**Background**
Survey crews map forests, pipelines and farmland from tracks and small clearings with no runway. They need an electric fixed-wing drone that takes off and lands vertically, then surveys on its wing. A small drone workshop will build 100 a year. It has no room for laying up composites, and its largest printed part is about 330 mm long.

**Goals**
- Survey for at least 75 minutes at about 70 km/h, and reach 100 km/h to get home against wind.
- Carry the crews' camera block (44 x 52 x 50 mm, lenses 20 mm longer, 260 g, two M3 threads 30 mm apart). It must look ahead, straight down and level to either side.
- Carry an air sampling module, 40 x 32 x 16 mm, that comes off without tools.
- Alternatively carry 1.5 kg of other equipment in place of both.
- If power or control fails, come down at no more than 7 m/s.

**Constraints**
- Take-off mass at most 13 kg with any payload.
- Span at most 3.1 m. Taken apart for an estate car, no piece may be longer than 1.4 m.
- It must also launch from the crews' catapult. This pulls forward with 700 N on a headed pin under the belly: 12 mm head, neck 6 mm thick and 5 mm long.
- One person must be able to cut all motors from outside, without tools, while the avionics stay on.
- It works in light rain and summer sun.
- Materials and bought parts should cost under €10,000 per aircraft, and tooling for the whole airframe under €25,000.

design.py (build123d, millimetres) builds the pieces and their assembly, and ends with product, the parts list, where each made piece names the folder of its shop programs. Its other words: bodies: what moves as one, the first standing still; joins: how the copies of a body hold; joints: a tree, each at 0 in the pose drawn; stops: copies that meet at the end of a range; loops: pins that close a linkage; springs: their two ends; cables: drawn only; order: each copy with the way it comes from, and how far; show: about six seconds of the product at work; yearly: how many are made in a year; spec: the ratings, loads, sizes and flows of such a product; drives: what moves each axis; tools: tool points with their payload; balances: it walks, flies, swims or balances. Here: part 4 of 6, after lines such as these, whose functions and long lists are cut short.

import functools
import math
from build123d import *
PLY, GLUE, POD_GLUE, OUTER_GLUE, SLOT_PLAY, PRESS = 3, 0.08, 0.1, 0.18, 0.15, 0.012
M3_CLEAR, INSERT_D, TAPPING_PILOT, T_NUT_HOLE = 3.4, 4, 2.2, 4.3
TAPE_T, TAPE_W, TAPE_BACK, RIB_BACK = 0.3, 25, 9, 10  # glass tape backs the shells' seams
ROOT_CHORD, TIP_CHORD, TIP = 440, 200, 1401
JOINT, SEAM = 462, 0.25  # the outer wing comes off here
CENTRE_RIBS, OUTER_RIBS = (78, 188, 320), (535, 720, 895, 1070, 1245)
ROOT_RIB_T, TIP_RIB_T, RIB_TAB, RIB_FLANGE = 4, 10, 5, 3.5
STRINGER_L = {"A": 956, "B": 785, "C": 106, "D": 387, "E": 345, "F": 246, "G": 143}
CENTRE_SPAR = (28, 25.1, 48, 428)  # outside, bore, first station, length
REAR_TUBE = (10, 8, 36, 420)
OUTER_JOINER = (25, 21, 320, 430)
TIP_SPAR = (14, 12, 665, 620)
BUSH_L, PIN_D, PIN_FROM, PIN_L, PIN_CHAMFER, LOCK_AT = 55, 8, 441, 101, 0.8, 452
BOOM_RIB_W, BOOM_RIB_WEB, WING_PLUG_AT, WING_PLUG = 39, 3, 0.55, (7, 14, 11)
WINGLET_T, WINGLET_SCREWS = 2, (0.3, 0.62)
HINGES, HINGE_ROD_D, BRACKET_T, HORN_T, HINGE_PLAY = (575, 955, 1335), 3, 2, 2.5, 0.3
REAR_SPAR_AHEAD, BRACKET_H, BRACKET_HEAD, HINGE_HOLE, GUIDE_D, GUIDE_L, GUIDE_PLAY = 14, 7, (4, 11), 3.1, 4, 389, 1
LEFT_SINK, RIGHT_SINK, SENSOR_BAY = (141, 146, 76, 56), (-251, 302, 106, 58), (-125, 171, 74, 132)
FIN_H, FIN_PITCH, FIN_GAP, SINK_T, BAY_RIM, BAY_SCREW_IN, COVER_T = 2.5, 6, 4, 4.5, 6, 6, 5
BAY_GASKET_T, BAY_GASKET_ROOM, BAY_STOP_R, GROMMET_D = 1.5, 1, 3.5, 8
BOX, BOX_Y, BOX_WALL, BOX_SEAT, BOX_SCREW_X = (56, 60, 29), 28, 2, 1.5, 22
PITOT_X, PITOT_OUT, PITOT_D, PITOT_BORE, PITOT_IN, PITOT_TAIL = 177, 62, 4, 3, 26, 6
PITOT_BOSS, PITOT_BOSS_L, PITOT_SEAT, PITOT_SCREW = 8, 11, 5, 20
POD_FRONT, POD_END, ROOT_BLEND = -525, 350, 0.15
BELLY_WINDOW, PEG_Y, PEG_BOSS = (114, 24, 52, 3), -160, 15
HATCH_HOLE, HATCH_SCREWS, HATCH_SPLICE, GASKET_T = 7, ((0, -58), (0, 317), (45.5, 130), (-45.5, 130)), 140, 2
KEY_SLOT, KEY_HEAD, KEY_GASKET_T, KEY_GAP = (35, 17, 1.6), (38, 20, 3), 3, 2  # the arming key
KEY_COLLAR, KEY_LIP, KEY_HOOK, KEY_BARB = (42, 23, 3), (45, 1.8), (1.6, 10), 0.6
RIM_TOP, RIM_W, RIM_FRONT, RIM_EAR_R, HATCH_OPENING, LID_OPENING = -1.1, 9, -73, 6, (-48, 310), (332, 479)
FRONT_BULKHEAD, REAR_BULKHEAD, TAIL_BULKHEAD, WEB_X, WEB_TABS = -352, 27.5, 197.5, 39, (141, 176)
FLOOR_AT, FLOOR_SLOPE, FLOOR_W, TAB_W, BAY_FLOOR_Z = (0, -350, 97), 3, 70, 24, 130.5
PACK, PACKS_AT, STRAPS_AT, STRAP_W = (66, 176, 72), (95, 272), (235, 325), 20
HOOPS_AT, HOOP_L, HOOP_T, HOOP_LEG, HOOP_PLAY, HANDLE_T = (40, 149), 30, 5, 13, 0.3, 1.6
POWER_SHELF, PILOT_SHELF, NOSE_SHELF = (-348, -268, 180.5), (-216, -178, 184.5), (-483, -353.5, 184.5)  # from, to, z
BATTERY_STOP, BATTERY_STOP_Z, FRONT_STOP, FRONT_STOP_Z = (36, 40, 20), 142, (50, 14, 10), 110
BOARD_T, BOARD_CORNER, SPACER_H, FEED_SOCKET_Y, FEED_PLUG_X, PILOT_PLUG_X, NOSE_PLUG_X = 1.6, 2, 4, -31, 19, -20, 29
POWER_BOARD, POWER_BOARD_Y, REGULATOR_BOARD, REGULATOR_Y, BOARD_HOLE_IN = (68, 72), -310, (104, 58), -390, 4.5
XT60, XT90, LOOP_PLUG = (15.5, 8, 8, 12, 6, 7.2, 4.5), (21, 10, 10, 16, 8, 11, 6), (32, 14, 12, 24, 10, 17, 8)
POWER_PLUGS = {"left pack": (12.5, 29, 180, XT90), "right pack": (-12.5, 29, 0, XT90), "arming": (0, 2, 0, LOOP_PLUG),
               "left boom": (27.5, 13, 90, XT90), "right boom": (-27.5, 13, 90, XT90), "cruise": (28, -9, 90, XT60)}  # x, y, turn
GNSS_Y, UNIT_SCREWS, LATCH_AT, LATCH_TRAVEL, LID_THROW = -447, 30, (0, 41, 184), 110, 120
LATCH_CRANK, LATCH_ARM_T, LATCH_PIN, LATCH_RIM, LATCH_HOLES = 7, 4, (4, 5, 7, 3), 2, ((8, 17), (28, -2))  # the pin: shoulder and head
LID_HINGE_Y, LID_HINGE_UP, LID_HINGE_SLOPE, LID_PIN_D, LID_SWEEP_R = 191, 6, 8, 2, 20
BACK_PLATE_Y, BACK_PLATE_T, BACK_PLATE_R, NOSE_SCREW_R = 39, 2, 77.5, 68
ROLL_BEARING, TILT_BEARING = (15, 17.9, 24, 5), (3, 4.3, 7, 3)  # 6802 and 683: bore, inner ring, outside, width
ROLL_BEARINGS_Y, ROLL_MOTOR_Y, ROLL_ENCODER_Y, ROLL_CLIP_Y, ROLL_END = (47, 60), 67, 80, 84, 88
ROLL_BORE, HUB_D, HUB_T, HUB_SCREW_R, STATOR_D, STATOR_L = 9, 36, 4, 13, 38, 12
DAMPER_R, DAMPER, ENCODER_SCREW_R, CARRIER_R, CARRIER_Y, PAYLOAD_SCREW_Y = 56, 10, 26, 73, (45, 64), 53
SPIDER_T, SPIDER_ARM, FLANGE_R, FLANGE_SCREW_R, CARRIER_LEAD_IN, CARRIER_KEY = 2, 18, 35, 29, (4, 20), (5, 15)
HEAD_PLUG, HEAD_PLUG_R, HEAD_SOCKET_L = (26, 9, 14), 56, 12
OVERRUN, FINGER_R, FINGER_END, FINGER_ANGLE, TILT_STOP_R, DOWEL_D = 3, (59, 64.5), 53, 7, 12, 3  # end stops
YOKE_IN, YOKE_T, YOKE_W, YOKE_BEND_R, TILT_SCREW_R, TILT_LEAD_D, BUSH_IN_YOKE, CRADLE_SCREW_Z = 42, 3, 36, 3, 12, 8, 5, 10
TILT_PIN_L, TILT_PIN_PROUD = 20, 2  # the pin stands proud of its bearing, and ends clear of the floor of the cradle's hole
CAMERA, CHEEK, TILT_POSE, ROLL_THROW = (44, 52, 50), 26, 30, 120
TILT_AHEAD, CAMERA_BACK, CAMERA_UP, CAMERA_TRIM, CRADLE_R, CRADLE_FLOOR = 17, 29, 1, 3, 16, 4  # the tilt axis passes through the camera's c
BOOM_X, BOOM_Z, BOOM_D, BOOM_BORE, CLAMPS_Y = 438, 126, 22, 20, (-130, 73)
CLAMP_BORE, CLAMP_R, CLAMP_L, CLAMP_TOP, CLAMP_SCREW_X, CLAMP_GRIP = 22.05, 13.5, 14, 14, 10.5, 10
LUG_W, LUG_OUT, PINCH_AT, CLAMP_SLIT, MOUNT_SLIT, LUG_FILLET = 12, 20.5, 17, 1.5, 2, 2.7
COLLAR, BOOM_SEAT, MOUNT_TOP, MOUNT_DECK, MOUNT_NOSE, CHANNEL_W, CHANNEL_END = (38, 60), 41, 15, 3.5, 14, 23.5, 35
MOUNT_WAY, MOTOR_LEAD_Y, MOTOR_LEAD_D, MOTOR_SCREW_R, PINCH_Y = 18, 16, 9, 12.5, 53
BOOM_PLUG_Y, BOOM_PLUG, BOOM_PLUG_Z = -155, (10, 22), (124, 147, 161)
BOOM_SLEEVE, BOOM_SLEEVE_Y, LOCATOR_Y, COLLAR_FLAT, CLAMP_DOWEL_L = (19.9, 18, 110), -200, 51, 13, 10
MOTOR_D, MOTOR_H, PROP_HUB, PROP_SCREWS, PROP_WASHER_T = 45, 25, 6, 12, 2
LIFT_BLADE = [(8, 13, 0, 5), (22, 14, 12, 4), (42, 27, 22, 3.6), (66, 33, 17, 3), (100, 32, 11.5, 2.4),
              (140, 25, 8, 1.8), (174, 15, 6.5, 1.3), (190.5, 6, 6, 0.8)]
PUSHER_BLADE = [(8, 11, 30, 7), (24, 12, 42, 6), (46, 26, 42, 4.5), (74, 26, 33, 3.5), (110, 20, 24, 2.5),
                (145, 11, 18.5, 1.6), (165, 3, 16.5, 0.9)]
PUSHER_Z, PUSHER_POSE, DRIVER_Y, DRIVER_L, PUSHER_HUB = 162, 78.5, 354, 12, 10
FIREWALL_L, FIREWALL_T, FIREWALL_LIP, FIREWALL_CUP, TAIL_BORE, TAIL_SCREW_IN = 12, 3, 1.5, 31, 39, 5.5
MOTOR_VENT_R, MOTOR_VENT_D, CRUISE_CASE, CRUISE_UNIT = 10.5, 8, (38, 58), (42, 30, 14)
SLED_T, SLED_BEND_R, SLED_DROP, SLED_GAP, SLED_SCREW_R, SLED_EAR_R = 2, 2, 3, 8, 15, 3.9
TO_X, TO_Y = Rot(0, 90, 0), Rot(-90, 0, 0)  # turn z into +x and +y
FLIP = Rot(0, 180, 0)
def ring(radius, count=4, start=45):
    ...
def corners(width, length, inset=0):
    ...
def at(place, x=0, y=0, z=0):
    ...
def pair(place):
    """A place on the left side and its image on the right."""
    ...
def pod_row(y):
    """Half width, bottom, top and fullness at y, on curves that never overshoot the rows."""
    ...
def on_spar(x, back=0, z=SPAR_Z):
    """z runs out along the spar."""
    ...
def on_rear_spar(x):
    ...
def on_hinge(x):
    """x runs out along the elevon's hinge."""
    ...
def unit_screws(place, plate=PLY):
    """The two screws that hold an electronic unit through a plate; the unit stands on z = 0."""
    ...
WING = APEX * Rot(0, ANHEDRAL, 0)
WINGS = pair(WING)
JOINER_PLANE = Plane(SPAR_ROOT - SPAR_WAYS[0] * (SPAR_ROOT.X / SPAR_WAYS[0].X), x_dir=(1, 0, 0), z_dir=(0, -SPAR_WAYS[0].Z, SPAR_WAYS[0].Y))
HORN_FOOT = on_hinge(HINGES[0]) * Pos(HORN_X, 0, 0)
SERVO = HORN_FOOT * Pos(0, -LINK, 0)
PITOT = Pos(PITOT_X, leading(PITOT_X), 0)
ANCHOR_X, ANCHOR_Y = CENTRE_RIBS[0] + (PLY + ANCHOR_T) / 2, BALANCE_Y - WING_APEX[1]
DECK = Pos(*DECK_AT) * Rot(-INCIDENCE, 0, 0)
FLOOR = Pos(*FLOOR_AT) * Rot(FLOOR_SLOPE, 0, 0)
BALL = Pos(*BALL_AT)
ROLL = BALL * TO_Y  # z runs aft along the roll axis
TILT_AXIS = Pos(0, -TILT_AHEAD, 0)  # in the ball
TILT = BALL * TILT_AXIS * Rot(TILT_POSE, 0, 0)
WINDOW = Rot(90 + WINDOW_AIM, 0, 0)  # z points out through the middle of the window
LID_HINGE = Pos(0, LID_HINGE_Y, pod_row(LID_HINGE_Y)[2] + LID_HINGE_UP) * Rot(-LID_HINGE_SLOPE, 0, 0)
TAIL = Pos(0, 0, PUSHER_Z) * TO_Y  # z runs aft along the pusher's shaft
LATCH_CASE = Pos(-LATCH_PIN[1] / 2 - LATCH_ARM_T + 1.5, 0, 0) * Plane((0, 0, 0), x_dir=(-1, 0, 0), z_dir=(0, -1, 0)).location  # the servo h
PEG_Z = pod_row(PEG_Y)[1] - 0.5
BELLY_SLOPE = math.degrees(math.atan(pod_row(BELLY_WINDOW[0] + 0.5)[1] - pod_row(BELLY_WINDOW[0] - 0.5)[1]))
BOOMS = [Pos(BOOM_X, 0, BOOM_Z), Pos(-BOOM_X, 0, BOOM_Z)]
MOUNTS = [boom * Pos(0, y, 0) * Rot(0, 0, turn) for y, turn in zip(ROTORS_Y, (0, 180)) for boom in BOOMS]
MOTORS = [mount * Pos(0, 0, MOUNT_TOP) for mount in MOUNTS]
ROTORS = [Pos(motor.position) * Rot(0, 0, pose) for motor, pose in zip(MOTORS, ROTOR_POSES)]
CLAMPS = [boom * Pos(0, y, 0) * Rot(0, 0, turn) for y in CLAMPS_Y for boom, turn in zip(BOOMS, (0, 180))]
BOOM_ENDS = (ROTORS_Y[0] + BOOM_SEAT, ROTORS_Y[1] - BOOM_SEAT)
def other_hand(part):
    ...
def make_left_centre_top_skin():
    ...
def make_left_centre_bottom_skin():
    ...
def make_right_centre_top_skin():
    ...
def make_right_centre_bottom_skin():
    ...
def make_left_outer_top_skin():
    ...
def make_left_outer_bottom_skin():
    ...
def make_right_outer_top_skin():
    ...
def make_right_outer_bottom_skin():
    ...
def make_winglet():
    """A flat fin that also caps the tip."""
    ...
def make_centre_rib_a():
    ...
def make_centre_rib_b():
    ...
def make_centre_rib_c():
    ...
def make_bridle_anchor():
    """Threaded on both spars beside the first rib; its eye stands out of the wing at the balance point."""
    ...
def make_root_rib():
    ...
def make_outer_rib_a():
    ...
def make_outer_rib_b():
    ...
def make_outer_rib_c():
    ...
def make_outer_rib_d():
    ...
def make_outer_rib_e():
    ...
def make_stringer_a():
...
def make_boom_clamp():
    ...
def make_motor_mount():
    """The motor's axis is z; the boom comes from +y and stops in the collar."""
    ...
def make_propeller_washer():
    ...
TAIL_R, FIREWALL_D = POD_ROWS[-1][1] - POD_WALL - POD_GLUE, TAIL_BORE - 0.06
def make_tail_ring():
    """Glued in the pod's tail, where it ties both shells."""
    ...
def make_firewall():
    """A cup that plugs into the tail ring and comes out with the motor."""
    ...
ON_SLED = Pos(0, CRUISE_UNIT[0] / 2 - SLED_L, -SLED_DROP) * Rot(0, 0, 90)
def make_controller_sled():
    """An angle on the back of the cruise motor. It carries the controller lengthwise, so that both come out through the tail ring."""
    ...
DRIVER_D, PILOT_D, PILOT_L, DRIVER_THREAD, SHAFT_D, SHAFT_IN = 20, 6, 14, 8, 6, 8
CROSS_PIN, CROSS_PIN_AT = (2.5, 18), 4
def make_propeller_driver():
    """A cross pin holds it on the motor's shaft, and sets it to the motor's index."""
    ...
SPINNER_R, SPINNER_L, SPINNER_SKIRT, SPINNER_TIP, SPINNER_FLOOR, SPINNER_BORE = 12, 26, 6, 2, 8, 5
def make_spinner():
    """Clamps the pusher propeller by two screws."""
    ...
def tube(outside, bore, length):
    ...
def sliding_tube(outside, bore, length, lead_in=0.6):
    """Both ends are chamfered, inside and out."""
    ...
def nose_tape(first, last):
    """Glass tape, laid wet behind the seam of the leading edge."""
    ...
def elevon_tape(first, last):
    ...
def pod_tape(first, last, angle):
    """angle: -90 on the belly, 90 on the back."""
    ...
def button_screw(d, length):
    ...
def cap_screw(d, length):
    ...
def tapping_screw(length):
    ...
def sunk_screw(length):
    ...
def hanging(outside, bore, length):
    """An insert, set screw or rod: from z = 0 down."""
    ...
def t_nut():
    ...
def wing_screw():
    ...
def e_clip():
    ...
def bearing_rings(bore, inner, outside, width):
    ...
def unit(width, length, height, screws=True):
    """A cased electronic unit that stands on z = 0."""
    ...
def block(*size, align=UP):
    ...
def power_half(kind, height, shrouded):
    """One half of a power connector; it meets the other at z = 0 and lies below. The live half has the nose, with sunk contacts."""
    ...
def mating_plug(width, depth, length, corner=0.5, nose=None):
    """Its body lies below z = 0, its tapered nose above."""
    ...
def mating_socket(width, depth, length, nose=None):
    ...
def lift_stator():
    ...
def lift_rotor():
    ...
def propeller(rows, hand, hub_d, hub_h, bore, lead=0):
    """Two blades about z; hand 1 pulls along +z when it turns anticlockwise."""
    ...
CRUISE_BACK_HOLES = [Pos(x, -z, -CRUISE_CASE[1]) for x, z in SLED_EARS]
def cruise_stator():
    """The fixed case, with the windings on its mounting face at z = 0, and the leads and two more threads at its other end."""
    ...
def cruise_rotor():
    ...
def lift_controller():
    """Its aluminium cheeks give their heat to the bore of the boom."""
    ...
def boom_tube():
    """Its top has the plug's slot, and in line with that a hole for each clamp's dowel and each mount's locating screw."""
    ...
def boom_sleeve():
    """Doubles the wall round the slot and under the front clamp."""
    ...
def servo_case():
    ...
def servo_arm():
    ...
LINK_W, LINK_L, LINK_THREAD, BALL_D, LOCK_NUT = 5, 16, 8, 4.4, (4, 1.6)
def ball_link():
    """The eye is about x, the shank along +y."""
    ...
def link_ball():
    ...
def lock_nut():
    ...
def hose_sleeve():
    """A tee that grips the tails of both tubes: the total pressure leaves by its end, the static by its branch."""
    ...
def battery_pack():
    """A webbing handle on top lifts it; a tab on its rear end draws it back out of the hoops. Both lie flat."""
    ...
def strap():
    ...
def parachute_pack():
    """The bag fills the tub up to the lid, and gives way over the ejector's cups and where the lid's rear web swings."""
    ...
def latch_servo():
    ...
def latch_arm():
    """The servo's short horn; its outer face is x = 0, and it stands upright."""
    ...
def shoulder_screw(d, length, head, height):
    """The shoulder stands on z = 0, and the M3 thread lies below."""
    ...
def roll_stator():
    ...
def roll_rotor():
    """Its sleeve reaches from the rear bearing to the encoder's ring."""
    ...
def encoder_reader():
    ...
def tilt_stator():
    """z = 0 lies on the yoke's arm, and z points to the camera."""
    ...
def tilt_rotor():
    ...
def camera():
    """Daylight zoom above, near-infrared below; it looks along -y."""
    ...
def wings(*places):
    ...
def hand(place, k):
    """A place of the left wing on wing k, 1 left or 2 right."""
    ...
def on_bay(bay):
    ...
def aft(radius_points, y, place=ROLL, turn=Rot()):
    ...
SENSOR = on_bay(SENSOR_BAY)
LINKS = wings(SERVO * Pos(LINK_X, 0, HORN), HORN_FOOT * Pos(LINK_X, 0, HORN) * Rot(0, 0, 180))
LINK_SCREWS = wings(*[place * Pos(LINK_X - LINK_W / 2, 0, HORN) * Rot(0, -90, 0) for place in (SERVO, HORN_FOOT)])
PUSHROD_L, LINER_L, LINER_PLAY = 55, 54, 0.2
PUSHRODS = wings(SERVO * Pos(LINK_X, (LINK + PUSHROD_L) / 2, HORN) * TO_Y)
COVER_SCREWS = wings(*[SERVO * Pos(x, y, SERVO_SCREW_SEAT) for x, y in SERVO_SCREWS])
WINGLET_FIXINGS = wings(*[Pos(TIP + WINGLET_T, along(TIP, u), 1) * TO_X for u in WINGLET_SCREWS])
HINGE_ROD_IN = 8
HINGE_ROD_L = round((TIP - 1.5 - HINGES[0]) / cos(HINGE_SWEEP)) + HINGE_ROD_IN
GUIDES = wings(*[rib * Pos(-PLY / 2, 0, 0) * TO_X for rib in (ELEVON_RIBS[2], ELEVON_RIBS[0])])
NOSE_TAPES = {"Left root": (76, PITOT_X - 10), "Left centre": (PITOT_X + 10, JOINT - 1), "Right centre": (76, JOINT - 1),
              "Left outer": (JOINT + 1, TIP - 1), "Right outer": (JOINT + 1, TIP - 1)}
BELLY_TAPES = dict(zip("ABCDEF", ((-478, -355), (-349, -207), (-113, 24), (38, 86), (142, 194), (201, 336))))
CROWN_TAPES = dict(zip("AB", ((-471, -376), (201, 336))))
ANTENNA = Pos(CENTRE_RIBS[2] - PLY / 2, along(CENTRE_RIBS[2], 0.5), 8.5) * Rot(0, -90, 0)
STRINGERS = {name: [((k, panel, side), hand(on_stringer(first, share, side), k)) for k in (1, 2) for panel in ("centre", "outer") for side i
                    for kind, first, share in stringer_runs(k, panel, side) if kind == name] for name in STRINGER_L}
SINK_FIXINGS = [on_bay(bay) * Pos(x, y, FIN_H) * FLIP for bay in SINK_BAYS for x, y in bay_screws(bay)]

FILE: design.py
BOARDS = [Pos(0, y, shelf[2] + PLY / 2 + SPACER_H) for y, shelf in ((POWER_BOARD_Y, POWER_SHELF), (REGULATOR_Y, NOSE_SHELF))]
BOARD_POSTS = [board * Pos(x, y, -SPACER_H) for board, size in zip(BOARDS, (POWER_BOARD, REGULATOR_BOARD)) for x, y in board_holes(size)]
PAD, AUTOPILOT = 4, (38, 38, 17)
PLUGS = {name: BOARDS[0] * Pos(x, y, BOARD_T + kind[2]) * Rot(0, 0, turn) for name, (x, y, turn, kind) in POWER_PLUGS.items()}
PACK_PLUGS, BOOM_FEEDS = ([PLUGS[f"{side} {name}"] for side in ("left", "right")] for name in ("pack", "boom"))
# The right boom's plug is turned half round, so that neither boom fits under the other wing
BOOM_JOINTS, BOOM_NOSE = [boom * Pos(0, BOOM_PLUG_Y, BOOM_PLUG_Z[1] - BOOM_Z) * Rot(0, 0, turn) for boom, turn in zip(BOOMS, (0, 180))], (9.5, 18)
PILOT = Pos(0, sum(PILOT_SHELF[:2]) / 2, PILOT_SHELF[2] + PLY / 2 + PAD)
GNSS = Pos(0, GNSS_Y, NOSE_SHELF[2] + PLY / 2)
GIMBAL_UNIT = Pos(0, GIMBAL_UNIT_Y, NOSE_SHELF[2] - PLY / 2) * FLIP
RANGEFINDER = Pos(0, BELLY_WINDOW[0], BAY_FLOOR_Z - PLY / 2) * Rot(0, 0, 90) * FLIP
CRUISE_MOTOR = TAIL * Pos(0, 0, POD_END - FIREWALL_L)
SLED = Pos(at(CRUISE_MOTOR, z=-CRUISE_CASE[1]))
CRUISE_CONTROLLER = SLED * ON_SLED
TRIGGER, TRIGGER_SIZE = Pos(TRIGGER_AT[0], REAR_BULKHEAD + PLY / 2, TRIGGER_AT[1]) * TO_Y * Rot(0, 0, 90), (42, 24, 18)
UNIT_FIXINGS = [*unit_screws(GNSS), *unit_screws(GIMBAL_UNIT), *unit_screws(RANGEFINDER), *unit_screws(CRUISE_CONTROLLER, SLED_T), *unit_screws(TRIGGER)]
LATCH_SERVO, LATCH_ARM = Pos(*LATCH_AT) * LATCH_CASE, Pos(*LATCH_AT) * Pos(-LATCH_PIN[1] / 2, 0, 0)
PUSHER = TAIL * Rot(0, 0, PUSHER_POSE)
TILT_MOTOR = BALL * TILT_AXIS * Pos(YOKE_IN, 0, 0) * Rot(0, -90, 0)
TILT_BEARING_PLACE = BALL * TILT_AXIS * Pos(-YOKE_IN - YOKE_T, 0, 0) * TO_X
PAYLOAD_WAYS = [ROLL * Pos(0, 0, PAYLOAD_SCREW_Y) * Rot(0, i * 90, 0) for i in (1, -1)]
CONTROLLERS = [mount * Pos(0, COLLAR[1] + 10, 0) * TO_Y for mount in MOUNTS]

if __name__ == "__main__":
    def each(piece, places):
        return [place * piece for place in places]

    def stringer_places(kind):
        return [place for _, place in STRINGERS[kind]]

    m3x5, m3x6, m3x8, m3x10 = (button_screw(3, length) for length in (5, 6, 8, 10))
    roll_rings, tilt_rings = bearing_rings(*ROLL_BEARING), bearing_rings(*TILT_BEARING)
    insert, long_insert, tapping = hanging(INSERT_D, 3, 4), hanging(INSERT_D, 3, 6), tapping_screw(9.5)
    assembly = Compound(children=[
        Location() * make_left_pod_shell(),  # Left pod shell-1
        Location() * make_right_pod_shell(),  # Right pod shell-1
        pod_tape(*BELLY_TAPES["A"], -90),  # Belly tape A-1
        pod_tape(*BELLY_TAPES["B"], -90),  # Belly tape B-1
        pod_tape(*BELLY_TAPES["C"], -90),  # Belly tape C-1
        pod_tape(*BELLY_TAPES["D"], -90),  # Belly tape D-1
        pod_tape(*BELLY_TAPES["E"], -90),  # Belly tape E-1
        pod_tape(*BELLY_TAPES["F"], -90),  # Belly tape F-1
        pod_tape(*CROWN_TAPES["A"], 90),  # Crown tape A-1
        pod_tape(*CROWN_TAPES["B"], 90),  # Crown tape B-1
        Location() * make_air_scoop(),  # Air scoop-1
        JOINER_PLANE.location * make_centre_joiner(),  # Centre joiner-1
        *each(make_side_web(), pair(Pos(WEB_X, 0, 0))),  # Side web
        *each(make_tube_socket(), pair(TUBE_SOCKET_PLACE)),  # Tube socket
        *each(make_pack_hoop(), [FLOOR * Pos(0, y, 0) for y in HOOPS_AT]),  # Pack hoop
        FLOOR * make_battery_floor(),  # Battery floor-1
        Pos(0, FRONT_BULKHEAD, 0) * make_front_bulkhead(),  # Front bulkhead-1
        Pos(0, REAR_BULKHEAD, 0) * make_rear_bulkhead(),  # Rear bulkhead-1
        Pos(0, TAIL_BULKHEAD, 0) * make_tail_bulkhead(),  # Tail bulkhead-1
        Pos(0, 0, BAY_FLOOR_Z) * make_bay_floor(),  # Bay floor-1
        Pos(0, 0, POWER_SHELF[2]) * make_power_shelf(),  # Power shelf-1
        Pos(0, 0, PILOT_SHELF[2]) * make_autopilot_shelf(),  # Autopilot shelf-1
        Pos(0, 0, NOSE_SHELF[2]) * make_nose_shelf(),  # Nose shelf-1
        Location() * make_shelf_hanger(),  # Shelf hanger-1
        *each(long_insert, [foot * FLIP for foot in HANGER_FEET]),  # Hanger insert
        *each(m3x8, [foot * Pos(0, 0, -PLY) * FLIP for foot in HANGER_FEET]),  # Shelf screw
        DECK * Pos(0, 0, RIM_Z[0]) * make_deck_rim(),  # Deck rim-1
        DECK * make_rim_dam(),  # Rim dam-1
        Location() * make_peg_block(),  # Peg block-1
        Location() * make_belly_doubler(),  # Belly doubler-1
        Pos(0, PEG_Y, PEG_Z) * make_peg_socket(),  # Peg socket-1
        Pos(0, PEG_Y, PEG_Z) * make_launch_peg(),  # Launch peg-1
        Pos(0, BELLY_WINDOW[0], pod_row(BELLY_WINDOW[0])[1] + 0.2) * Rot(BELLY_SLOPE, 0, 0) * make_belly_window(),  # Belly window-1
        DECK * make_main_hatch(),  # Main hatch-1
        DECK * make_front_hatch_frame(),  # Front hatch frame-1
        DECK * make_rear_hatch_frame(),  # Rear hatch frame-1
        DECK * Pos(0, 0, HATCH_FOOT - GASKET_T) * make_hatch_gasket(),  # Hatch gasket-1
        *each(t_nut(), [DECK * Pos(x, y, RIM_Z[0]) for x, y in HATCH_SCREWS]),  # Hatch nut
        *each(m3x8, [DECK * Pos(x, y, HATCH_FRAME_Z[1]) for x, y in HATCH_SCREWS]),  # Hatch screw

        *each(battery_pack(), [FLOOR * Pos(0, y, 0) for y in PACKS_AT]),  # Battery pack
        *each(strap(), [FLOOR * Pos(0, y, 0) for y in STRAPS_AT]),  # Battery strap
        Pos(0, REAR_BULKHEAD - PLY / 2, BATTERY_STOP_Z) * Rot(90, 0, 0) * make_battery_stop(),  # Battery stop-1
        Pos(0, FRONT_BULKHEAD + PLY / 2, FRONT_STOP_Z) * TO_Y * make_front_stop(),  # Front stop-1
        BOARDS[0] * make_power_board(),  # Power board-1
        BOARDS[1] * make_regulator_board(),  # Regulator board-1
        *each(tube(6, 3.2, SPACER_H), BOARD_POSTS),  # Board spacer
        *each(t_nut(), [post * Pos(0, 0, -PLY) for post in BOARD_POSTS]),  # Board nut
        *each(m3x10, [post * Pos(0, 0, SPACER_H + BOARD_T) for post in BOARD_POSTS]),  # Board screw
        *each(power_half(XT90, XT90[2], True), PACK_PLUGS),  # Pack socket
        *each(power_half(XT90, XT90[3], False), [place * FLIP for place in PACK_PLUGS]),  # Pack plug
        *each(power_half(XT90, XT90[2], False), BOOM_FEEDS),  # Power socket
        *each(power_half(XT90, XT90[3], True), [place * FLIP for place in BOOM_FEEDS]),  # Power plug
        PLUGS["cruise"] * power_half(XT60, XT60[2], False),  # Cruise socket-1
        PLUGS["cruise"] * FLIP * power_half(XT60, XT60[3], True),  # Cruise plug-1
        PLUGS["arming"] * power_half(LOOP_PLUG, LOOP_PLUG[2], False),  # Arming socket-1
        PLUGS["arming"] * FLIP * power_half(LOOP_PLUG, LOOP_PLUG[3], True),  # Arming plug-1
        KEY_SEAT * make_key_collar(),  # Key collar-1
        KEY_SEAT * make_arming_key(),  # Arming key-1
        KEY_SEAT * Pos(0, 0, KEY_COLLAR[2] + KEY_GAP - KEY_GASKET_T) * make_key_gasket(),  # Key gasket-1
        *each(tube(8, 0, PAD), [PILOT * Pos(x, y, -PAD) for x, y in corners(*AUTOPILOT[:2], 6)]),  # Gel pad
        PILOT * unit(*AUTOPILOT, screws=False),  # Autopilot-1
        GNSS * unit(44, 40, 14),  # Navigation receiver-1
        GIMBAL_UNIT * unit(56, 44, 14),  # Gimbal controller-1
        RANGEFINDER * unit(44, 20, 15),  # Rangefinder-1
        CRUISE_CONTROLLER * unit(*CRUISE_UNIT),  # Cruise controller-1
        TRIGGER * unit(*TRIGGER_SIZE),  # Parachute trigger-1
        *each(m3x6, UNIT_FIXINGS),  # Unit screw

        TAIL * Pos(0, 0, POD_END) * make_tail_ring(),  # Tail ring-1
        TAIL * Pos(0, 0, POD_END) * make_firewall(),  # Firewall-1
        *each(m3x5, pair(Pos(TAIL_R, *TAIL_SCREW) * TO_X)),  # Tail screw
        CRUISE_MOTOR * cruise_stator(),  # Cruise stator-1
        CRUISE_MOTOR * Rot(0, 0, PUSHER_POSE) * cruise_rotor(),  # Cruise rotor-1
        *each(cap_screw(3, 8), aft(ring(MOTOR_SCREW_R), FIREWALL_T, CRUISE_MOTOR)),  # Firewall screw
        SLED * make_controller_sled(),  # Controller sled-1
        *each(m3x6, [CRUISE_MOTOR * hole * Pos(0, 0, -SLED_T) * FLIP for hole in CRUISE_BACK_HOLES]),  # Sled screw
        PUSHER * Pos(0, 0, DRIVER_Y) * make_propeller_driver(),  # Propeller driver-1
        PUSHER * Pos(0, -CROSS_PIN[1] / 2, DRIVER_Y + CROSS_PIN_AT) * TO_Y * tube(CROSS_PIN[0], 0, CROSS_PIN[1]),  # Driver pin-1
        PUSHER * Pos(0, 0, DRIVER_Y + DRIVER_L) * propeller(PUSHER_BLADE, 1, 2 * SPINNER_R, PUSHER_HUB, PILOT_D, lead=-0.2),  # Pusher propeller-1
        PUSHER * Pos(0, 0, DRIVER_Y + DRIVER_L + PUSHER_HUB) * make_spinner(),  # Spinner-1
        *each(cap_screw(3, 25), aft(ring(PROP_SCREWS / 2, 2, 0), DRIVER_Y + DRIVER_L + PUSHER_HUB + SPINNER_FLOOR, PUSHER)),  # Spinner screw

        Location() * make_parachute_tub(),  # Parachute tub-1
        *each(make_ejector_spring(), COILS),  # Ejector spring
        Pos(0, 0, EJECTOR_Z) * make_ejector_plate(),  # Ejector plate-1
        Location() * parachute_pack(),  # Parachute-1
        DECK * make_parachute_lid(),  # Parachute lid-1
        DECK * Pos(0, 0, RIM_TOP) * make_lid_frame(),  # Lid frame-1
        DECK * Pos(LATCH_IN_DECK) * make_lid_tab(),  # Lid tab-1
        LATCH_SERVO * make_latch_bracket(),  # Latch bracket-1
        *each(button_screw(3, 12), aft(LATCH_HOLES, LATCH_SEAT + PLY, LATCH_SERVO)),  # Latch screw
        LATCH_SERVO * latch_servo(),  # Latch servo-1
        LATCH_ARM * latch_arm(),  # Latch arm-1
        LATCH_ARM * Pos(0, 0, LATCH_CRANK) * TO_X * shoulder_screw(*LATCH_PIN),  # Latch pin-1
        LID_HINGE * make_hinge_base(),  # Hinge base-1
        LID_HINGE * make_hinge_leaf(),  # Hinge leaf-1
        LID_HINGE * make_lid_spring(),  # Lid spring-1
        LID_HINGE * Pos(-20, 0, 0) * TO_X * tube(LID_PIN_D, 0, 40),  # Lid pin-1

        ROLL * make_nose_frame(),  # Nose frame-1
        ROLL * make_payload_carrier(),  # Payload carrier-1
        ROLL * HEAD_PLUG_PLACE * mating_plug(*HEAD_PLUG),  # Head plug-1
        ROLL * HEAD_PLUG_PLACE * mating_socket(*HEAD_PLUG[:2], HEAD_SOCKET_L),  # Head socket-1
        *each(long_insert, [place * Pos(0, 0, CARRIER_R - 0.1) for place in PAYLOAD_WAYS]),  # Carrier insert
        *each(m3x10, [place * Pos(0, 0, PAYLOAD_SEAT) for place in PAYLOAD_WAYS]),  # Payload screw
        *each(tube(DAMPER, 3, DAMPER), aft(ring(DAMPER_R), CARRIER_Y[1])),  # Rubber mount
        *each(m3x6, aft(ring(DAMPER_R), CARRIER_Y[1] - 3, turn=FLIP)),  # Mount screw
        ROLL * Pos(0, 0, SPIDER_Y) * make_roll_spider(),  # Roll spider-1
        *each(m3x5, aft(ring(FLANGE_SCREW_R), SPIDER_Y, turn=FLIP) + aft(ring(DAMPER_R), ROLL_FLANGE[0])),  # Spider screw
        ROLL * make_roll_housing(),  # Roll housing-1
        *each(roll_rings[0], [ROLL * Pos(0, 0, y) for y in ROLL_BEARINGS_Y]),  # Roll bearing inner
        *each(roll_rings[1], [ROLL * Pos(0, 0, y) for y in ROLL_BEARINGS_Y]),  # Roll bearing outer
        ROLL * Pos(0, 0, ROLL_MOTOR_Y) * roll_stator(),  # Roll stator-1
        ROLL * Pos(0, 0, ROLL_MOTOR_Y) * roll_rotor(),  # Roll rotor-1
        ROLL * Pos(0, 0, ROLL_FLANGE[1]) * encoder_reader(),  # Encoder reader-1
        ROLL * Pos(0, 0, ROLL_ENCODER_Y) * tube(26, ROLL_BEARING[0] + 0.04, ROLL_CLIP_Y - ROLL_ENCODER_Y),  # Encoder ring-1
        *each(m3x6, aft(ring(ENCODER_SCREW_R, 2, 0), ROLL_FLANGE[1] + 3)),  # Encoder screw
        ROLL * Pos(0, 0, ROLL_CLIP_Y) * e_clip(),  # Roll clip-1
        ROLL * make_roll_shaft(),  # Roll shaft-1

        ROLL * Pos(0, 0, BACK_PLATE_Y) * make_back_plate(),  # Back plate-1
        BALL * make_yoke(),  # Yoke-1
        ROLL * Pos(0, 0, ROLL_END + 1) * hanging(ROLL_BORE - LINER_PLAY, ROLL_BORE - 2, LINER_L),  # Cable liner-1
        BALL * TILT_AXIS * Pos(YOKE_IN + BUSH_IN_YOKE, 0, 0) * TO_X * hanging(TILT_LEAD_D - LINER_PLAY, TILT_LEAD_D - 2, BUSH_IN_YOKE),  # Cable bush-1
        *each(m3x8, aft(ring(HUB_SCREW_R), BACK_PLATE_Y - YOKE_T, turn=FLIP)),  # Hub screw
        BALL * make_nose_housing(),  # Nose housing-1
        BALL * WINDOW * make_camera_window(),  # Camera window-1
        *each(insert, aft(ring(NOSE_SCREW_R), BACK_PLATE_Y)),  # Nose insert
        *each(m3x6, aft(ring(NOSE_SCREW_R), HUB_Y)),  # Nose screw
        TILT_MOTOR * tilt_stator(),  # Tilt stator-1
        TILT * Pos(YOKE_IN, 0, 0) * Rot(0, -90, 0) * tilt_rotor(),  # Tilt rotor-1
        *each(m3x6, aft(ring(TILT_SCREW_R), -YOKE_T, TILT_MOTOR, FLIP)),  # Tilt screw
        TILT * make_camera_cradle(),  # Camera cradle-1
        *each(sunk_screw(8), [TILT * Pos(CAMERA[0] / 2 + 0.24, 0, i * CRADLE_SCREW_Z) * Rot(0, -90, 0) for i in (1, -1)]),  # Cradle screw
        TILT * camera(),  # Camera-1
        *each(m3x8, [TILT * foot * Pos(0, 0, -CRADLE_FLOOR) * FLIP for foot in CAMERA_FEET]),  # Camera screw
        TILT_BEARING_PLACE * tilt_rings[0],  # Tilt bearing inner-1
        TILT_BEARING_PLACE * tilt_rings[1],  # Tilt bearing outer-1
        TILT_BEARING_PLACE * Pos(0, 0, -TILT_PIN_PROUD) * tube(TILT_BEARING[0], 0, TILT_PIN_L),  # Tilt pin-1
        BALL * TILT_STOP * tube(DOWEL_D, 0, 8),  # Stop pin-1

        WINGS[0] * make_left_centre_top_skin(),  # Left centre top skin-1
        WINGS[0] * make_left_centre_bottom_skin(),  # Left centre bottom skin-1
        WINGS[1] * make_right_centre_top_skin(),  # Right centre top skin-1
        WINGS[1] * make_right_centre_bottom_skin(),  # Right centre bottom skin-1
        WINGS[0] * nose_tape(*NOSE_TAPES["Left root"]),  # Left root tape-1
        WINGS[0] * nose_tape(*NOSE_TAPES["Left centre"]),  # Left centre tape-1
        WINGS[1] * other_hand(nose_tape(*NOSE_TAPES["Right centre"])),  # Right centre tape-1
        *each(sliding_tube(*CENTRE_SPAR[:2], CENTRE_SPAR[3]), wings(on_spar(CENTRE_SPAR[2]))),  # Centre spar
        *each(tube(*REAR_TUBE[:2], REAR_TUBE[3]), wings(on_rear_spar(REAR_TUBE[2]))),  # Rear tube
        *each(make_centre_rib_a(), wings(Pos(CENTRE_RIBS[0], 0, 0))),  # Centre rib A
        *each(make_centre_rib_b(), wings(Pos(CENTRE_RIBS[1], 0, 0))),  # Centre rib B
        *each(make_centre_rib_c(), wings(Pos(CENTRE_RIBS[2], 0, 0))),  # Centre rib C
        *each(make_bridle_anchor(), wings(Pos(ANCHOR_X, 0, 0))),  # Bridle anchor
        WINGS[0] * make_left_boom_rib(),  # Left boom rib-1
        WINGS[1] * make_right_boom_rib(),  # Right boom rib-1
        *each(mating_socket(*BOOM_PLUG, BOOM_PLUG_Z[2] - BOOM_PLUG_Z[1], BOOM_NOSE), BOOM_JOINTS),  # Boom socket
        *each(mating_socket(*WING_PLUG), wings(WING_PLUG_PLACE * FLIP)),  # Wing socket
        *each(block(4, 60, 1.5), wings(ANTENNA)),  # Antenna
        on_bay(LEFT_SINK) * make_left_sink_frame(),  # Left sink frame-1
        on_bay(RIGHT_SINK) * make_right_sink_frame(),  # Right sink frame-1
        on_bay(LEFT_SINK) * make_left_heat_sink(),  # Left heat sink-1
        on_bay(RIGHT_SINK) * make_right_heat_sink(),  # Right heat sink-1
        on_bay(LEFT_SINK) * Pos(0, 0, SINK_T) * make_left_sink_gasket(),  # Left sink gasket-1
        on_bay(RIGHT_SINK) * Pos(0, 0, SINK_T) * make_right_sink_gasket(),  # Right sink gasket-1
        on_bay(LEFT_SINK) * Pos(0, 0, SINK_T) * unit(48, 30, 9, screws=False),  # Radio modem-1
        on_bay(RIGHT_SINK) * Pos(0, 0, SINK_T) * unit(70, 32, 9, screws=False),  # Video transmitter-1
        *each(tapping, SINK_FIXINGS),  # Sink screw
        SENSOR * make_sensor_frame(),  # Sensor frame-1
        *each(insert, aft(bay_screws(SENSOR_BAY), COVER_T, SENSOR, FLIP)),  # Sensor insert
        SENSOR * make_sensor_cover(),  # Sensor cover-1
        SENSOR * Pos(0, 0, COVER_T - BAY_GASKET_ROOM) * make_sensor_gasket(),  # Sensor gasket-1
        SENSOR * Pos(*SENSOR_LEAD, BOX_SEAT) * tube(GROMMET_D + 0.8, 2, COVER_T - BOX_SEAT),  # Sensor grommet-1
        SENSOR * Pos(*SENSOR_JOINT) * mating_plug(*SENSOR_PLUG),  # Sensor plug-1
        SENSOR * Pos(*SENSOR_JOINT) * mating_socket(*SENSOR_PLUG[:2], SENSOR_SOCKET_L),  # Sensor socket-1
        SENSOR * Pos(0, 0, BOX_SEAT) * make_sensor_box(),  # Sensor box-1
        SENSOR * Pos(0, BOX_Y, BOX_SEAT - BOX[2] + BOX_WALL) * unit(40, 32, 16, screws=False),  # Air sensor-1
        *each(tapping, aft(BOX_SCREWS, COVER_T - 2, SENSOR)),  # Box screw
        *each(wing_screw(), aft(bay_screws(SENSOR_BAY), THUMB_SEAT, SENSOR, FLIP)),  # Wing screw
        WING * PITOT * make_pitot_block(),  # Pitot block-1
        WING * PITOT * Pos(0, PITOT_SCREW, -PITOT_D) * insert,  # Pitot insert-1
        WING * PITOT * Pos(0, PITOT_IN, 0) * TO_Y * hose_sleeve(),  # Hose sleeve-1
        WING * PITOT * Rot(90, 0, 0) * make_pitot_probe(),  # Pitot probe-1
        WING * PITOT * Pos(0, -PITOT_OUT, 0) * TO_Y * make_pitot_core(),  # Pitot core-1
        WING * PITOT * Pos(0, -PITOT_OUT, 0) * TO_Y * make_pitot_bush(),  # Pitot bush-1
        WING * PITOT * Pos(0, PITOT_SEAT, 0) * Rot(90, 0, 0) * make_pitot_collar(),  # Pitot collar-1
        WING * PITOT * Pos(0, PITOT_SCREW, -PITOT_D / 2 - 6) * FLIP * hanging(3, 0, 6),  # Pitot screw-1

        WINGS[0] * make_left_outer_top_skin(),  # Left outer top skin-1
        WINGS[0] * make_left_outer_bottom_skin(),  # Left outer bottom skin-1
        WINGS[1] * make_right_outer_top_skin(),  # Right outer top skin-1
        WINGS[1] * make_right_outer_bottom_skin(),  # Right outer bottom skin-1
        WINGS[0] * nose_tape(*NOSE_TAPES["Left outer"]),  # Left outer tape-1
        WINGS[1] * other_hand(nose_tape(*NOSE_TAPES["Right outer"])),  # Right outer tape-1
        *each(sliding_tube(*OUTER_JOINER[:2], OUTER_JOINER[3]), wings(on_spar(OUTER_JOINER[2]))),  # Outer joiner
        *each(make_spar_bush(), wings(on_spar(OUTER_JOINER[2]) * Pos(0, 0, OUTER_JOINER[3] - BUSH_L))),  # Spar bush
        *each(tube(*TIP_SPAR[:2], TIP_SPAR[3]), wings(on_spar(TIP_SPAR[2]))),  # Tip spar
        *each(make_root_rib(), wings(Pos(JOINT + ROOT_RIB_T / 2, 0, 0))),  # Root rib
        *each(make_outer_rib_a(), wings(Pos(OUTER_RIBS[0], 0, 0))),  # Outer rib A
        *each(make_outer_rib_b(), wings(Pos(OUTER_RIBS[1], 0, 0))),  # Outer rib B
        *each(make_outer_rib_c(), wings(Pos(OUTER_RIBS[2], 0, 0))),  # Outer rib C
        *each(make_outer_rib_d(), wings(Pos(OUTER_RIBS[3], 0, 0))),  # Outer rib D
        *each(make_outer_rib_e(), wings(Pos(OUTER_RIBS[4], 0, 0))),  # Outer rib E
        *each(make_tip_rib(), wings(Pos(TIP - TIP_RIB_T / 2, 0, 0))),  # Tip rib
        *each(make_elevon_spar(), wings(ELEVON_SPAR)),  # Elevon spar
        *each(make_stringer_a(), stringer_places("A")),  # Stringer A
        *each(make_stringer_b(), stringer_places("B")),  # Stringer B
        *each(make_stringer_c(), stringer_places("C")),  # Stringer C
        *each(make_stringer_d(), stringer_places("D")),  # Stringer D
        *each(make_stringer_e(), stringer_places("E")),  # Stringer E
        *each(make_stringer_f(), stringer_places("F")),  # Stringer F
        *each(make_stringer_g(), stringer_places("G")),  # Stringer G
        *each(make_alignment_pin(), wings(on_rear_spar(PIN_FROM))),  # Alignment pin
        *each(mating_plug(*WING_PLUG), wings(WING_PLUG_PLACE * FLIP)),  # Wing plug
        *each(m3x10, wings(LOCK_SEAT)),  # Lock screw
        *each(make_winglet(), wings(Pos(TIP + WINGLET_T / 2, 0, 0))),  # Winglet
        *each(tapping_screw(13), WINGLET_FIXINGS),  # Winglet screw

        *each(make_elevon_skin_a(), [WINGS[0], WINGS[1] * FLIP]),  # Elevon skin A
        *each(make_elevon_skin_b(), [WINGS[0] * FLIP, WINGS[1]]),  # Elevon skin B
        *each(make_elevon_horn(), wings(HORN_FOOT)),  # Elevon horn
        *each(make_elevon_rib_a(), wings(ELEVON_RIBS[0])),  # Elevon rib A
        *each(make_elevon_rib_b(), wings(ELEVON_RIBS[1])),  # Elevon rib B
        *each(make_elevon_rib_c(), wings(ELEVON_RIBS[2])),  # Elevon rib C
        *each(make_elevon_rib_d(), wings(ELEVON_RIBS[3])),  # Elevon rib D
        *each(make_elevon_rib_e(), wings(ELEVON_RIBS[4])),  # Elevon rib E
        *each(sliding_tube(GUIDE_D, HINGE_HOLE, GUIDE_L, 0.15), GUIDES),  # Guide tube
        *each(elevon_tape(*HINGES[:2]), [WINGS[0], WINGS[1] * FLIP]),  # Elevon tape A
        *each(elevon_tape(*HINGES[1:]), [WINGS[0], WINGS[1] * FLIP]),  # Elevon tape B
        *each(make_elevon_root_cap(), wings(ELEVON_CAPS[0])),  # Elevon root cap
        *each(make_elevon_tip_cap(), wings(ELEVON_CAPS[1])),  # Elevon tip cap
        *each(sliding_tube(HINGE_ROD_D, 0, HINGE_ROD_L), wings(on_hinge(HINGES[0]) * Pos(-HINGE_ROD_IN, 0, 0) * TO_X)),  # Hinge rod
        *each(make_hinge_bracket(), wings(*map(on_hinge, HINGES))),  # Hinge bracket
        hand(SERVO, 1) * make_left_servo_frame(),  # Left servo frame-1
        hand(SERVO, 2) * make_right_servo_frame(),  # Right servo frame-1
        hand(SERVO, 1) * make_left_servo_cover(),  # Left servo cover-1
        hand(SERVO, 2) * make_right_servo_cover(),  # Right servo cover-1
        *each(make_servo_pad(), wings(SERVO * Pos(*SERVO_PAD_AT, SERVO_TOP + SERVO_PAD_ROOM - SERVO_PAD[2]))),  # Servo pad
        *each(tapping, COVER_SCREWS),  # Cover screw
        *each(servo_case(), [hand(SERVO, 1), hand(SERVO, 2) * FLIP]),  # Servo
        *each(servo_arm(), [hand(SERVO, 1), hand(SERVO, 2) * Rot(0, 0, 180)]),  # Servo arm
        *each(ball_link(), LINKS),  # Ball link
        *each(link_ball(), LINKS),  # Link ball
        *each(lock_nut(), [link * Pos(0, LINK_L, 0) * TO_Y for link in LINKS]),  # Lock nut
        *each(hanging(2, 0, PUSHROD_L), PUSHRODS),  # Pushrod
        *each(cap_screw(2, 8), LINK_SCREWS),  # Link screw

        *each(boom_tube(), BOOMS),  # Boom
        *each(boom_sleeve(), BOOMS),  # Boom sleeve
        *each(make_boom_clamp(), CLAMPS),  # Boom clamp
        *each(tube(DOWEL_D, 0, CLAMP_DOWEL_L), [clamp * Pos(0, 0, BOOM_BORE / 2) for clamp in CLAMPS]),  # Clamp dowel
        *each(cap_screw(3, 12), [clamp * Pos(-PINCH_AT, 0, -LUG_W / 2) * FLIP for clamp in CLAMPS]),  # Clamp screw
        *each(button_screw(3, 16), [clamp * Pos(i * CLAMP_SCREW_X, 0, CLAMP_TOP + CLAMP_GRIP) for clamp in CLAMPS for i in (1, -1)]),  # Boom screw
        *each(mating_plug(*BOOM_PLUG, BOOM_PLUG_Z[1] - BOOM_PLUG_Z[0], BOOM_PLUG[0] / 2 - 0.05, BOOM_NOSE), BOOM_JOINTS),  # Boom plug
        *each(lift_controller(), CONTROLLERS),  # Lift controller
        *each(make_motor_mount(), MOUNTS),  # Motor mount
        *each(cap_screw(3, 12), [mount * Pos(LUG_W / 2, PINCH_Y, -PINCH_AT) * TO_X for mount in MOUNTS]),  # Collar screw
        *each(button_screw(3, 4), [mount * Pos(0, LOCATOR_Y, COLLAR_FLAT) for mount in MOUNTS]),  # Locating screw
        *each(lift_stator(), MOTORS),  # Lift stator
        *each(lift_rotor(), ROTORS),  # Lift rotor
        *each(cap_screw(3, 8), [place for motor in MOTORS for place in aft(ring(MOTOR_SCREW_R), -MOUNT_DECK, motor, FLIP)]),  # Motor screw
        *each(propeller(LIFT_BLADE, -1, 21, PROP_HUB, 4.05), [ROTORS[k] * Pos(0, 0, MOTOR_H) for k in (0, 3)]),  # Clockwise propeller
        *each(propeller(LIFT_BLADE, 1, 21, PROP_HUB, 4.05), [ROTORS[k] * Pos(0, 0, MOTOR_H) for k in (1, 2)]),  # Anticlockwise propeller
        *each(make_propeller_washer(), [rotor * Pos(0, 0, MOTOR_H + PROP_HUB) for rotor in ROTORS]),  # Propeller washer
        *each(button_screw(3, 12), [place for rotor in ROTORS for place in aft(ring(PROP_SCREWS / 2, 2, 0), MOTOR_H + PROP_HUB + PROP_WASHER_T, rotor)]),  # Propeller screw
    ])

# ---------------------------------------------------------------- the product

GREY, BLACK, DARK = "#c3c5c8 paint", "#1e1f21 plastic", "#2b2d30 paint"
ALUMINIUM, SHEET = "aluminium 6061-T6", "aluminium 5052-H32"
SIDES, ROTOR_NAMES = {1: "Left", 2: "Right"}, ("left front rotor", "right front rotor", "left rear rotor", "right rear rotor")
LIFT_PROPELLERS = ("Clockwise propeller-1", "Anticlockwise propeller-1", "Anticlockwise propeller-2", "Clockwise propeller-2")
X, Y, Z = Vector(1, 0, 0), Vector(0, 1, 0), Vector(0, 0, 1)


def made(material, finish, *names, **more):
    return {name: {"folder": name.lower().replace(" ", "_"), "material": material, "finish": finish, **more} for name in names}


def standard(size, *names):
    return {name: {"bought": size} for name in names}


def bought(what, material, finish, grams, **more):
    return {"bought": what, "material": material, "finish": finish, "grams": grams, **more}


def tapped(places, depth, d=3, pitch=0.5):
    """Threads that run from each place along its z."""
    return [{"male": False, "d": d, "pitch": pitch, "from": at(place), "to": at(place, z=depth)} for place in places]


def carbon_tube(outside, bore, length, work=""):
    grams = round(math.pi / 4 * (outside**2 - bore**2) * length * 0.00155)
    return bought(f"carbon tube {outside} x {bore} x {length}{work}", "carbon fibre", "#34363a plastic", grams)


def glass_tape(first, last, width=TAPE_W):
    return bought(f"glass tape {width} wide, laid wet with adhesive", "glass fibre", "#c9cfc0 plastic", round((last - first) * width * TAPE_T * 0.0017, 1))


def copies(name, *numbers):
    return [f"{name}-{k}" for k in numbers]


def ones(*names):
    return [f"{name}-1" for name in names]


def glue(first, *others, how="glue"):
    return [[first, other, how] for other in others]


def put(names, direction=None, travel=40):
    step = {"put": [names] if isinstance(names, str) else names}
    return step if direction is None else {**step, "from": direction, "travel": travel}


def group(name, *steps):
    return {"group": name, "steps": list(steps)}


UNIT_THREADS = tapped([Pos(i * UNIT_SCREWS / 2, 0, 0) for i in (1, -1)], 5)
LIFT_MOTOR = "brushless outrunner motor 4014, 340 rpm/V, 44 V 38 A"
CRUISE = "brushless outrunner motor in a fixed case 38 x 58, with Hall index and cross-drilled shaft, 230 rpm/V, 44 V 28 A"
ROLL_MOTOR, TILT_DRIVE = "frameless torque motor 38 x 12, 12 V 1.5 A", "hollow-shaft gimbal motor 35 x 16 with encoder, 12 V 2 A"
SERVO_UNIT, LATCH, ENCODER = "metal-geared wing servo 13 mm, 7.4 V 2 A", "metal-geared servo 13 mm with two ball bearings, side threads and short horn, 7.4 V 2 A", "magnetic ring encoder 5 V"
PIECES = {
    **made("PC", GREY, "Left pod shell", "Right pod shell", "Main hatch", "Parachute lid", "Winglet", "Elevon skin A", "Elevon skin B",
           *[f"{side} {panel} {face} skin" for side in SIDES.values() for panel in ("centre", "outer") for face in ("top", "bottom")]),
    **made("PC", "#2e3133 plastic", "Camera window"),
    **made("PC", "#c3c5c8 plastic", "Belly doubler"),
    **made("acrylic", "#222426 plastic", "Belly window"),
    **made("foam", "black rubber", "Hatch gasket", "Key gasket", "Left sink gasket", "Right sink gasket", "Sensor gasket", "Battery stop", "Front stop", "Servo pad"),
    **made("plywood", "plywood", "Side web", "Battery floor", "Front bulkhead", "Rear bulkhead", "Tail bulkhead", "Bay floor", "Power shelf",
           "Autopilot shelf", "Nose shelf", "Deck rim", "Root rib", "Tip rib", *[f"Elevon rib {k}" for k in "ABCDE"],
           *[f"Centre rib {k}" for k in "ABC"], *[f"Outer rib {k}" for k in "BCDE"]),
    **made("spruce", "spruce", *[f"Stringer {kind}" for kind in STRINGER_L]),
    **made("plywood", GREY, "Outer rib A", "Elevon spar", "Elevon root cap", "Elevon tip cap"),
    **made("PA12", GREY, "Nose housing", "Nose frame", "Sensor cover", "Arming key", "Left servo cover", "Right servo cover", "Hinge base", "Hinge leaf",
           "Key collar", "Air scoop"),
    **made("PA12", "#c3c5c8 plastic", "Payload carrier", "Peg block", "Latch bracket", "Lid frame", "Pitot block", "Left boom rib", "Right boom rib",
           "Left sink frame", "Right sink frame", "Sensor frame", "Left servo frame", "Right servo frame",
           "Front hatch frame", "Rear hatch frame", "Rim dam", "Shelf hanger", "Tube socket", "Pack hoop", "Parachute tub", "Ejector plate"),
    **made("PA12", BLACK, "Sensor box", "Camera cradle"),
    **made(ALUMINIUM, "black anodised aluminium", "Boom clamp", "Motor mount", "Firewall", "Tail ring", "Propeller washer", "Roll housing", "Propeller driver", "Spinner"),
    **made(ALUMINIUM, "anodised aluminium", "Left heat sink", "Right heat sink", "Bridle anchor", "Hinge bracket"),
    **made(ALUMINIUM, "anodised aluminium", "Peg socket", threads=tapped([Pos()], PEG_SOCKET_L, PEG_M, 1)),
    **made(ALUMINIUM, "aluminium", "Centre joiner", "Spar bush", "Roll shaft", "Elevon horn", "Lid tab", "Back plate", "Roll spider"),
    **made("aluminium 7075-T6", "anodised aluminium", "Launch peg",
           threads=[{"male": True, "d": PEG_M, "pitch": 1, "from": [0, 0, PEG_RELIEF[1]], "to": [0, 0, PEG_THREAD]}]),
    **made(SHEET, "aluminium", "Yoke", "Controller sled"),
    **made("stainless steel 303", "stainless steel", "Alignment pin", "Pitot collar"),
    **made("stainless steel 304", "stainless steel", "Pitot probe", "Pitot core", "Pitot bush"),
    **made("stainless spring steel 301", "stainless steel", "Ejector spring"),
    **made("stainless spring steel 301", "stainless steel", "Lid spring", flexible=True),
    **made("FR4", "green", "Power board", "Regulator board"),
    # Screws that go into metal take medium thread locker
    **standard("ISO7380 M3x4", "Locating screw"),
    **standard("ISO7380 M3x5", "Tail screw", "Spider screw"),
    **standard("ISO7380 M3x6", "Unit screw", "Sled screw", "Mount screw", "Encoder screw", "Nose screw", "Tilt screw"),
    **standard("ISO7380 M3x8", "Hatch screw", "Shelf screw", "Hub screw", "Camera screw"),
    **standard("ISO7380 M3x10", "Board screw", "Payload screw", "Lock screw"),
    **standard("ISO7380 M3x12", "Propeller screw", "Latch screw"),
    **standard("ISO7380 M3x16", "Boom screw"),
    **standard("ISO4762 M2x8", "Link screw"),
    **standard("ISO4032 M2", "Lock nut"),
    **standard("ISO4762 M3x8", "Firewall screw", "Motor screw"),
    **standard("ISO4762 M3x12", "Clamp screw", "Collar screw"),
    **standard("ISO4762 M3x25", "Spinner screw"),
    **standard("ISO10642 M3x8", "Cradle screw"),
    **standard("ISO4026 M3x6", "Pitot screw"),
    **standard("TAPPING 2.9x9.5", "Box screw", "Cover screw", "Sink screw"),
    **standard("TAPPING 2.9x13", "Winglet screw"),
    **standard("INSERT M3x4", "Nose insert", "Sensor insert", "Pitot insert"),
    **standard("INSERT M3x6", "Carrier insert", "Hanger insert"),
    **standard("ISO2338 2x40", "Lid pin"),
    **standard("ISO2338 2.5x18", "Driver pin"),
    **standard("ISO2338 3x8", "Stop pin"),
    **standard("ISO2338 3x10", "Clamp dowel"),
    **standard(f"ISO2338 3x{TILT_PIN_L}", "Tilt pin"),
    **standard("DIN6799 12", "Roll clip"),
    **standard(f"ROD M2x{PUSHROD_L}", "Pushrod"),
    **standard("BEARING 6802", "Roll bearing inner", "Roll bearing outer"),
    **standard("BEARING 683", "Tilt bearing inner", "Tilt bearing outer"),
    **{name: bought("flanged T-nut M3", "steel", "zinc steel", 0.8, threads=tapped([Pos(0, 0, -1)], PLY + 1)) for name in ("Hatch nut", "Board nut")},
    "Board spacer": bought("nylon spacer 3.2 x 6 x 4", "PA6", "white plastic", 0.1),
    "Wing screw": bought("wing screw M3 x 7 with nylon patch", "aluminium", "#7a1f2b paint", 0.9, threads=[{"male": True, "d": 3, "pitch": 0.5, "from": [0, 0, 0], "to": [0, 0, -7]}]),
    "Ball link": bought("ball link M2", "PA6", BLACK, 0.7, threads=tapped([Pos(0, LINK_L - LINK_THREAD, 0) * TO_Y], LINK_THREAD, 2, 0.4)),
    "Link ball": bought("ball link M2", "brass", "brass", 0.3),
    "Rubber mount": bought("vibration mount 10 x 10, M3 female both ends", "rubber", "black rubber", 2, threads=tapped([Pos(), Pos(0, 0, DAMPER) * FLIP], 4)),
    "Cable liner": bought(f"nylon grommet sleeve 8.8 x 7 x {LINER_L}", "PA6", "white plastic", 1.4),
    "Cable bush": bought(f"nylon grommet sleeve 7.8 x 6 x {BUSH_IN_YOKE}", "PA6", "white plastic", 0.1),
    "Hose sleeve": bought("EPDM reducing tee, 4 to 2, branch 3", "rubber", "black rubber", 0.8),
    "Sensor grommet": bought("split sealing grommet for an 8 mm hole and a 2 mm lead", "rubber", "black rubber", 0.3),
    "Gel pad": bought("self-adhesive damping pad 8 x 4", "silicone", "#d07a2a plastic", 0.3),
    "Centre spar": carbon_tube(*CENTRE_SPAR[:2], CENTRE_SPAR[3], ", telescopic grade, bore +0.05, ends chamfered"),
    "Rear tube": carbon_tube(*REAR_TUBE[:2], REAR_TUBE[3]),
    "Outer joiner": carbon_tube(*OUTER_JOINER[:2], OUTER_JOINER[3], ", ground to h9, ends chamfered"),
    "Tip spar": carbon_tube(*TIP_SPAR[:2], TIP_SPAR[3]),
    "Boom": carbon_tube(BOOM_D, BOOM_BORE, BOOM_ENDS[1] - BOOM_ENDS[0], ", slotted and drilled by the supplier"),
    "Boom sleeve": carbon_tube(*BOOM_SLEEVE, ", slotted by the supplier"),
    "Guide tube": carbon_tube(GUIDE_D, HINGE_HOLE, GUIDE_L),
    **{f"{name} tape": glass_tape(*ends) for name, ends in NOSE_TAPES.items()},
    **{f"Belly tape {k}": glass_tape(*ends) for k, ends in BELLY_TAPES.items()},
    **{f"Crown tape {k}": glass_tape(*ends) for k, ends in CROWN_TAPES.items()},
    "Elevon tape A": glass_tape(*HINGES[:2], 15),
    "Elevon tape B": glass_tape(*HINGES[1:], 12),
    "Hinge rod": bought(f"carbon rod 3 x {HINGE_ROD_L}", "carbon fibre", BLACK, 9.4),
    "Battery pack": bought("lithium-ion battery pack 12S2P 44.4 V 8.2 Ah, with protection board, 100 A fuse, thermistor and webbing handles", "lithium cells", "#27303a plastic", 1700),
    "Battery strap": bought("hook-and-loop strap 20 mm", "fabric", "black fabric", 5),
    "Pack socket": bought("XT90 board connector, male, 90 A", "PA6", "#e0b020 plastic", 7),
    "Pack plug": bought("XT90-S angled plug, female, 90 A", "PA6", "#e0b020 plastic", 9),

    "Power socket": bought("XT90 board connector, female, 90 A", "PA6", "#e0b020 plastic", 7),
    "Power plug": bought("XT90 angled plug, male, 90 A", "PA6", "#e0b020 plastic", 9),
    "Cruise socket": bought("XT60 board connector, female, 60 A", "PA6", "#e0b020 plastic", 3.5),
    "Cruise plug": bought("XT60 angled plug, male, 60 A", "PA6", "#e0b020 plastic", 4),
    "Arming socket": bought("board connector with two 8 mm anti-spark contacts, female, 180 A", "PA6", BLACK, 18),
    "Arming plug": bought("loop plug with two 8 mm contacts, male, 180 A", "PA6", BLACK, 24),
    "Boom socket": bought("blind-mate socket, 2 power poles 80 A and 4 signal", "PA6", BLACK, 6),
    "Boom plug": bought("blind-mate plug, 2 power poles 80 A and 4 signal", "PA6", BLACK, 7),
    "Wing socket": bought("blind-mate socket, 6 poles 5 A", "PA6", "#2f7d4a plastic", 2),
    "Wing plug": bought("blind-mate plug, 6 poles 5 A", "PA6", "#2f7d4a plastic", 2),
    "Sensor socket": bought("blind-mate socket, 4 poles 3 A", "PA6", "#2f7d4a plastic", 1),
    "Sensor plug": bought("blind-mate plug, 4 poles 3 A", "PA6", "#2f7d4a plastic", 1),
    "Head socket": bought("blind-mate socket, 20 poles 3 A and 1 coaxial", "PA6", BLACK, 4),
    "Head plug": bought("blind-mate plug, 20 poles 3 A and 1 coaxial", "PA6", BLACK, 5),
    "Autopilot": bought("autopilot with inertial unit, barometer and airspeed sensor, 5 V 2.5 W", "aluminium", DARK, 45),
    "Navigation receiver": bought("GNSS receiver with patch antenna and compass, 5 V 0.6 W", "ABS", "#d9d2bd plastic", 36, threads=UNIT_THREADS),
    "Gimbal controller": bought("two-axis gimbal controller and video encoder, 12 V 5 W", "aluminium", DARK, 55, threads=UNIT_THREADS),
    "Rangefinder": bought("laser rangefinder 100 m, 5 V 0.6 W", "ABS", BLACK, 20, threads=UNIT_THREADS),
    "Radio modem": bought("radio modem 900 MHz, 12 V 5 W", "aluminium", "aluminium", 24),
    "Video transmitter": bought("video transmitter 2.4 GHz, 12 V 8 W", "aluminium", "aluminium", 38),
    "Antenna": bought("self-adhesive dipole antenna", "PET", BLACK, 2),
    "Air sensor": bought("air sampling sensor module, 5 V 0.5 W", "ABS", BLACK, 30),
    "Camera": bought("camera block, daylight zoom and near-infrared, 12 V 6 W", "aluminium", DARK, 260,
                     threads=tapped(CAMERA_FEET, 6)),
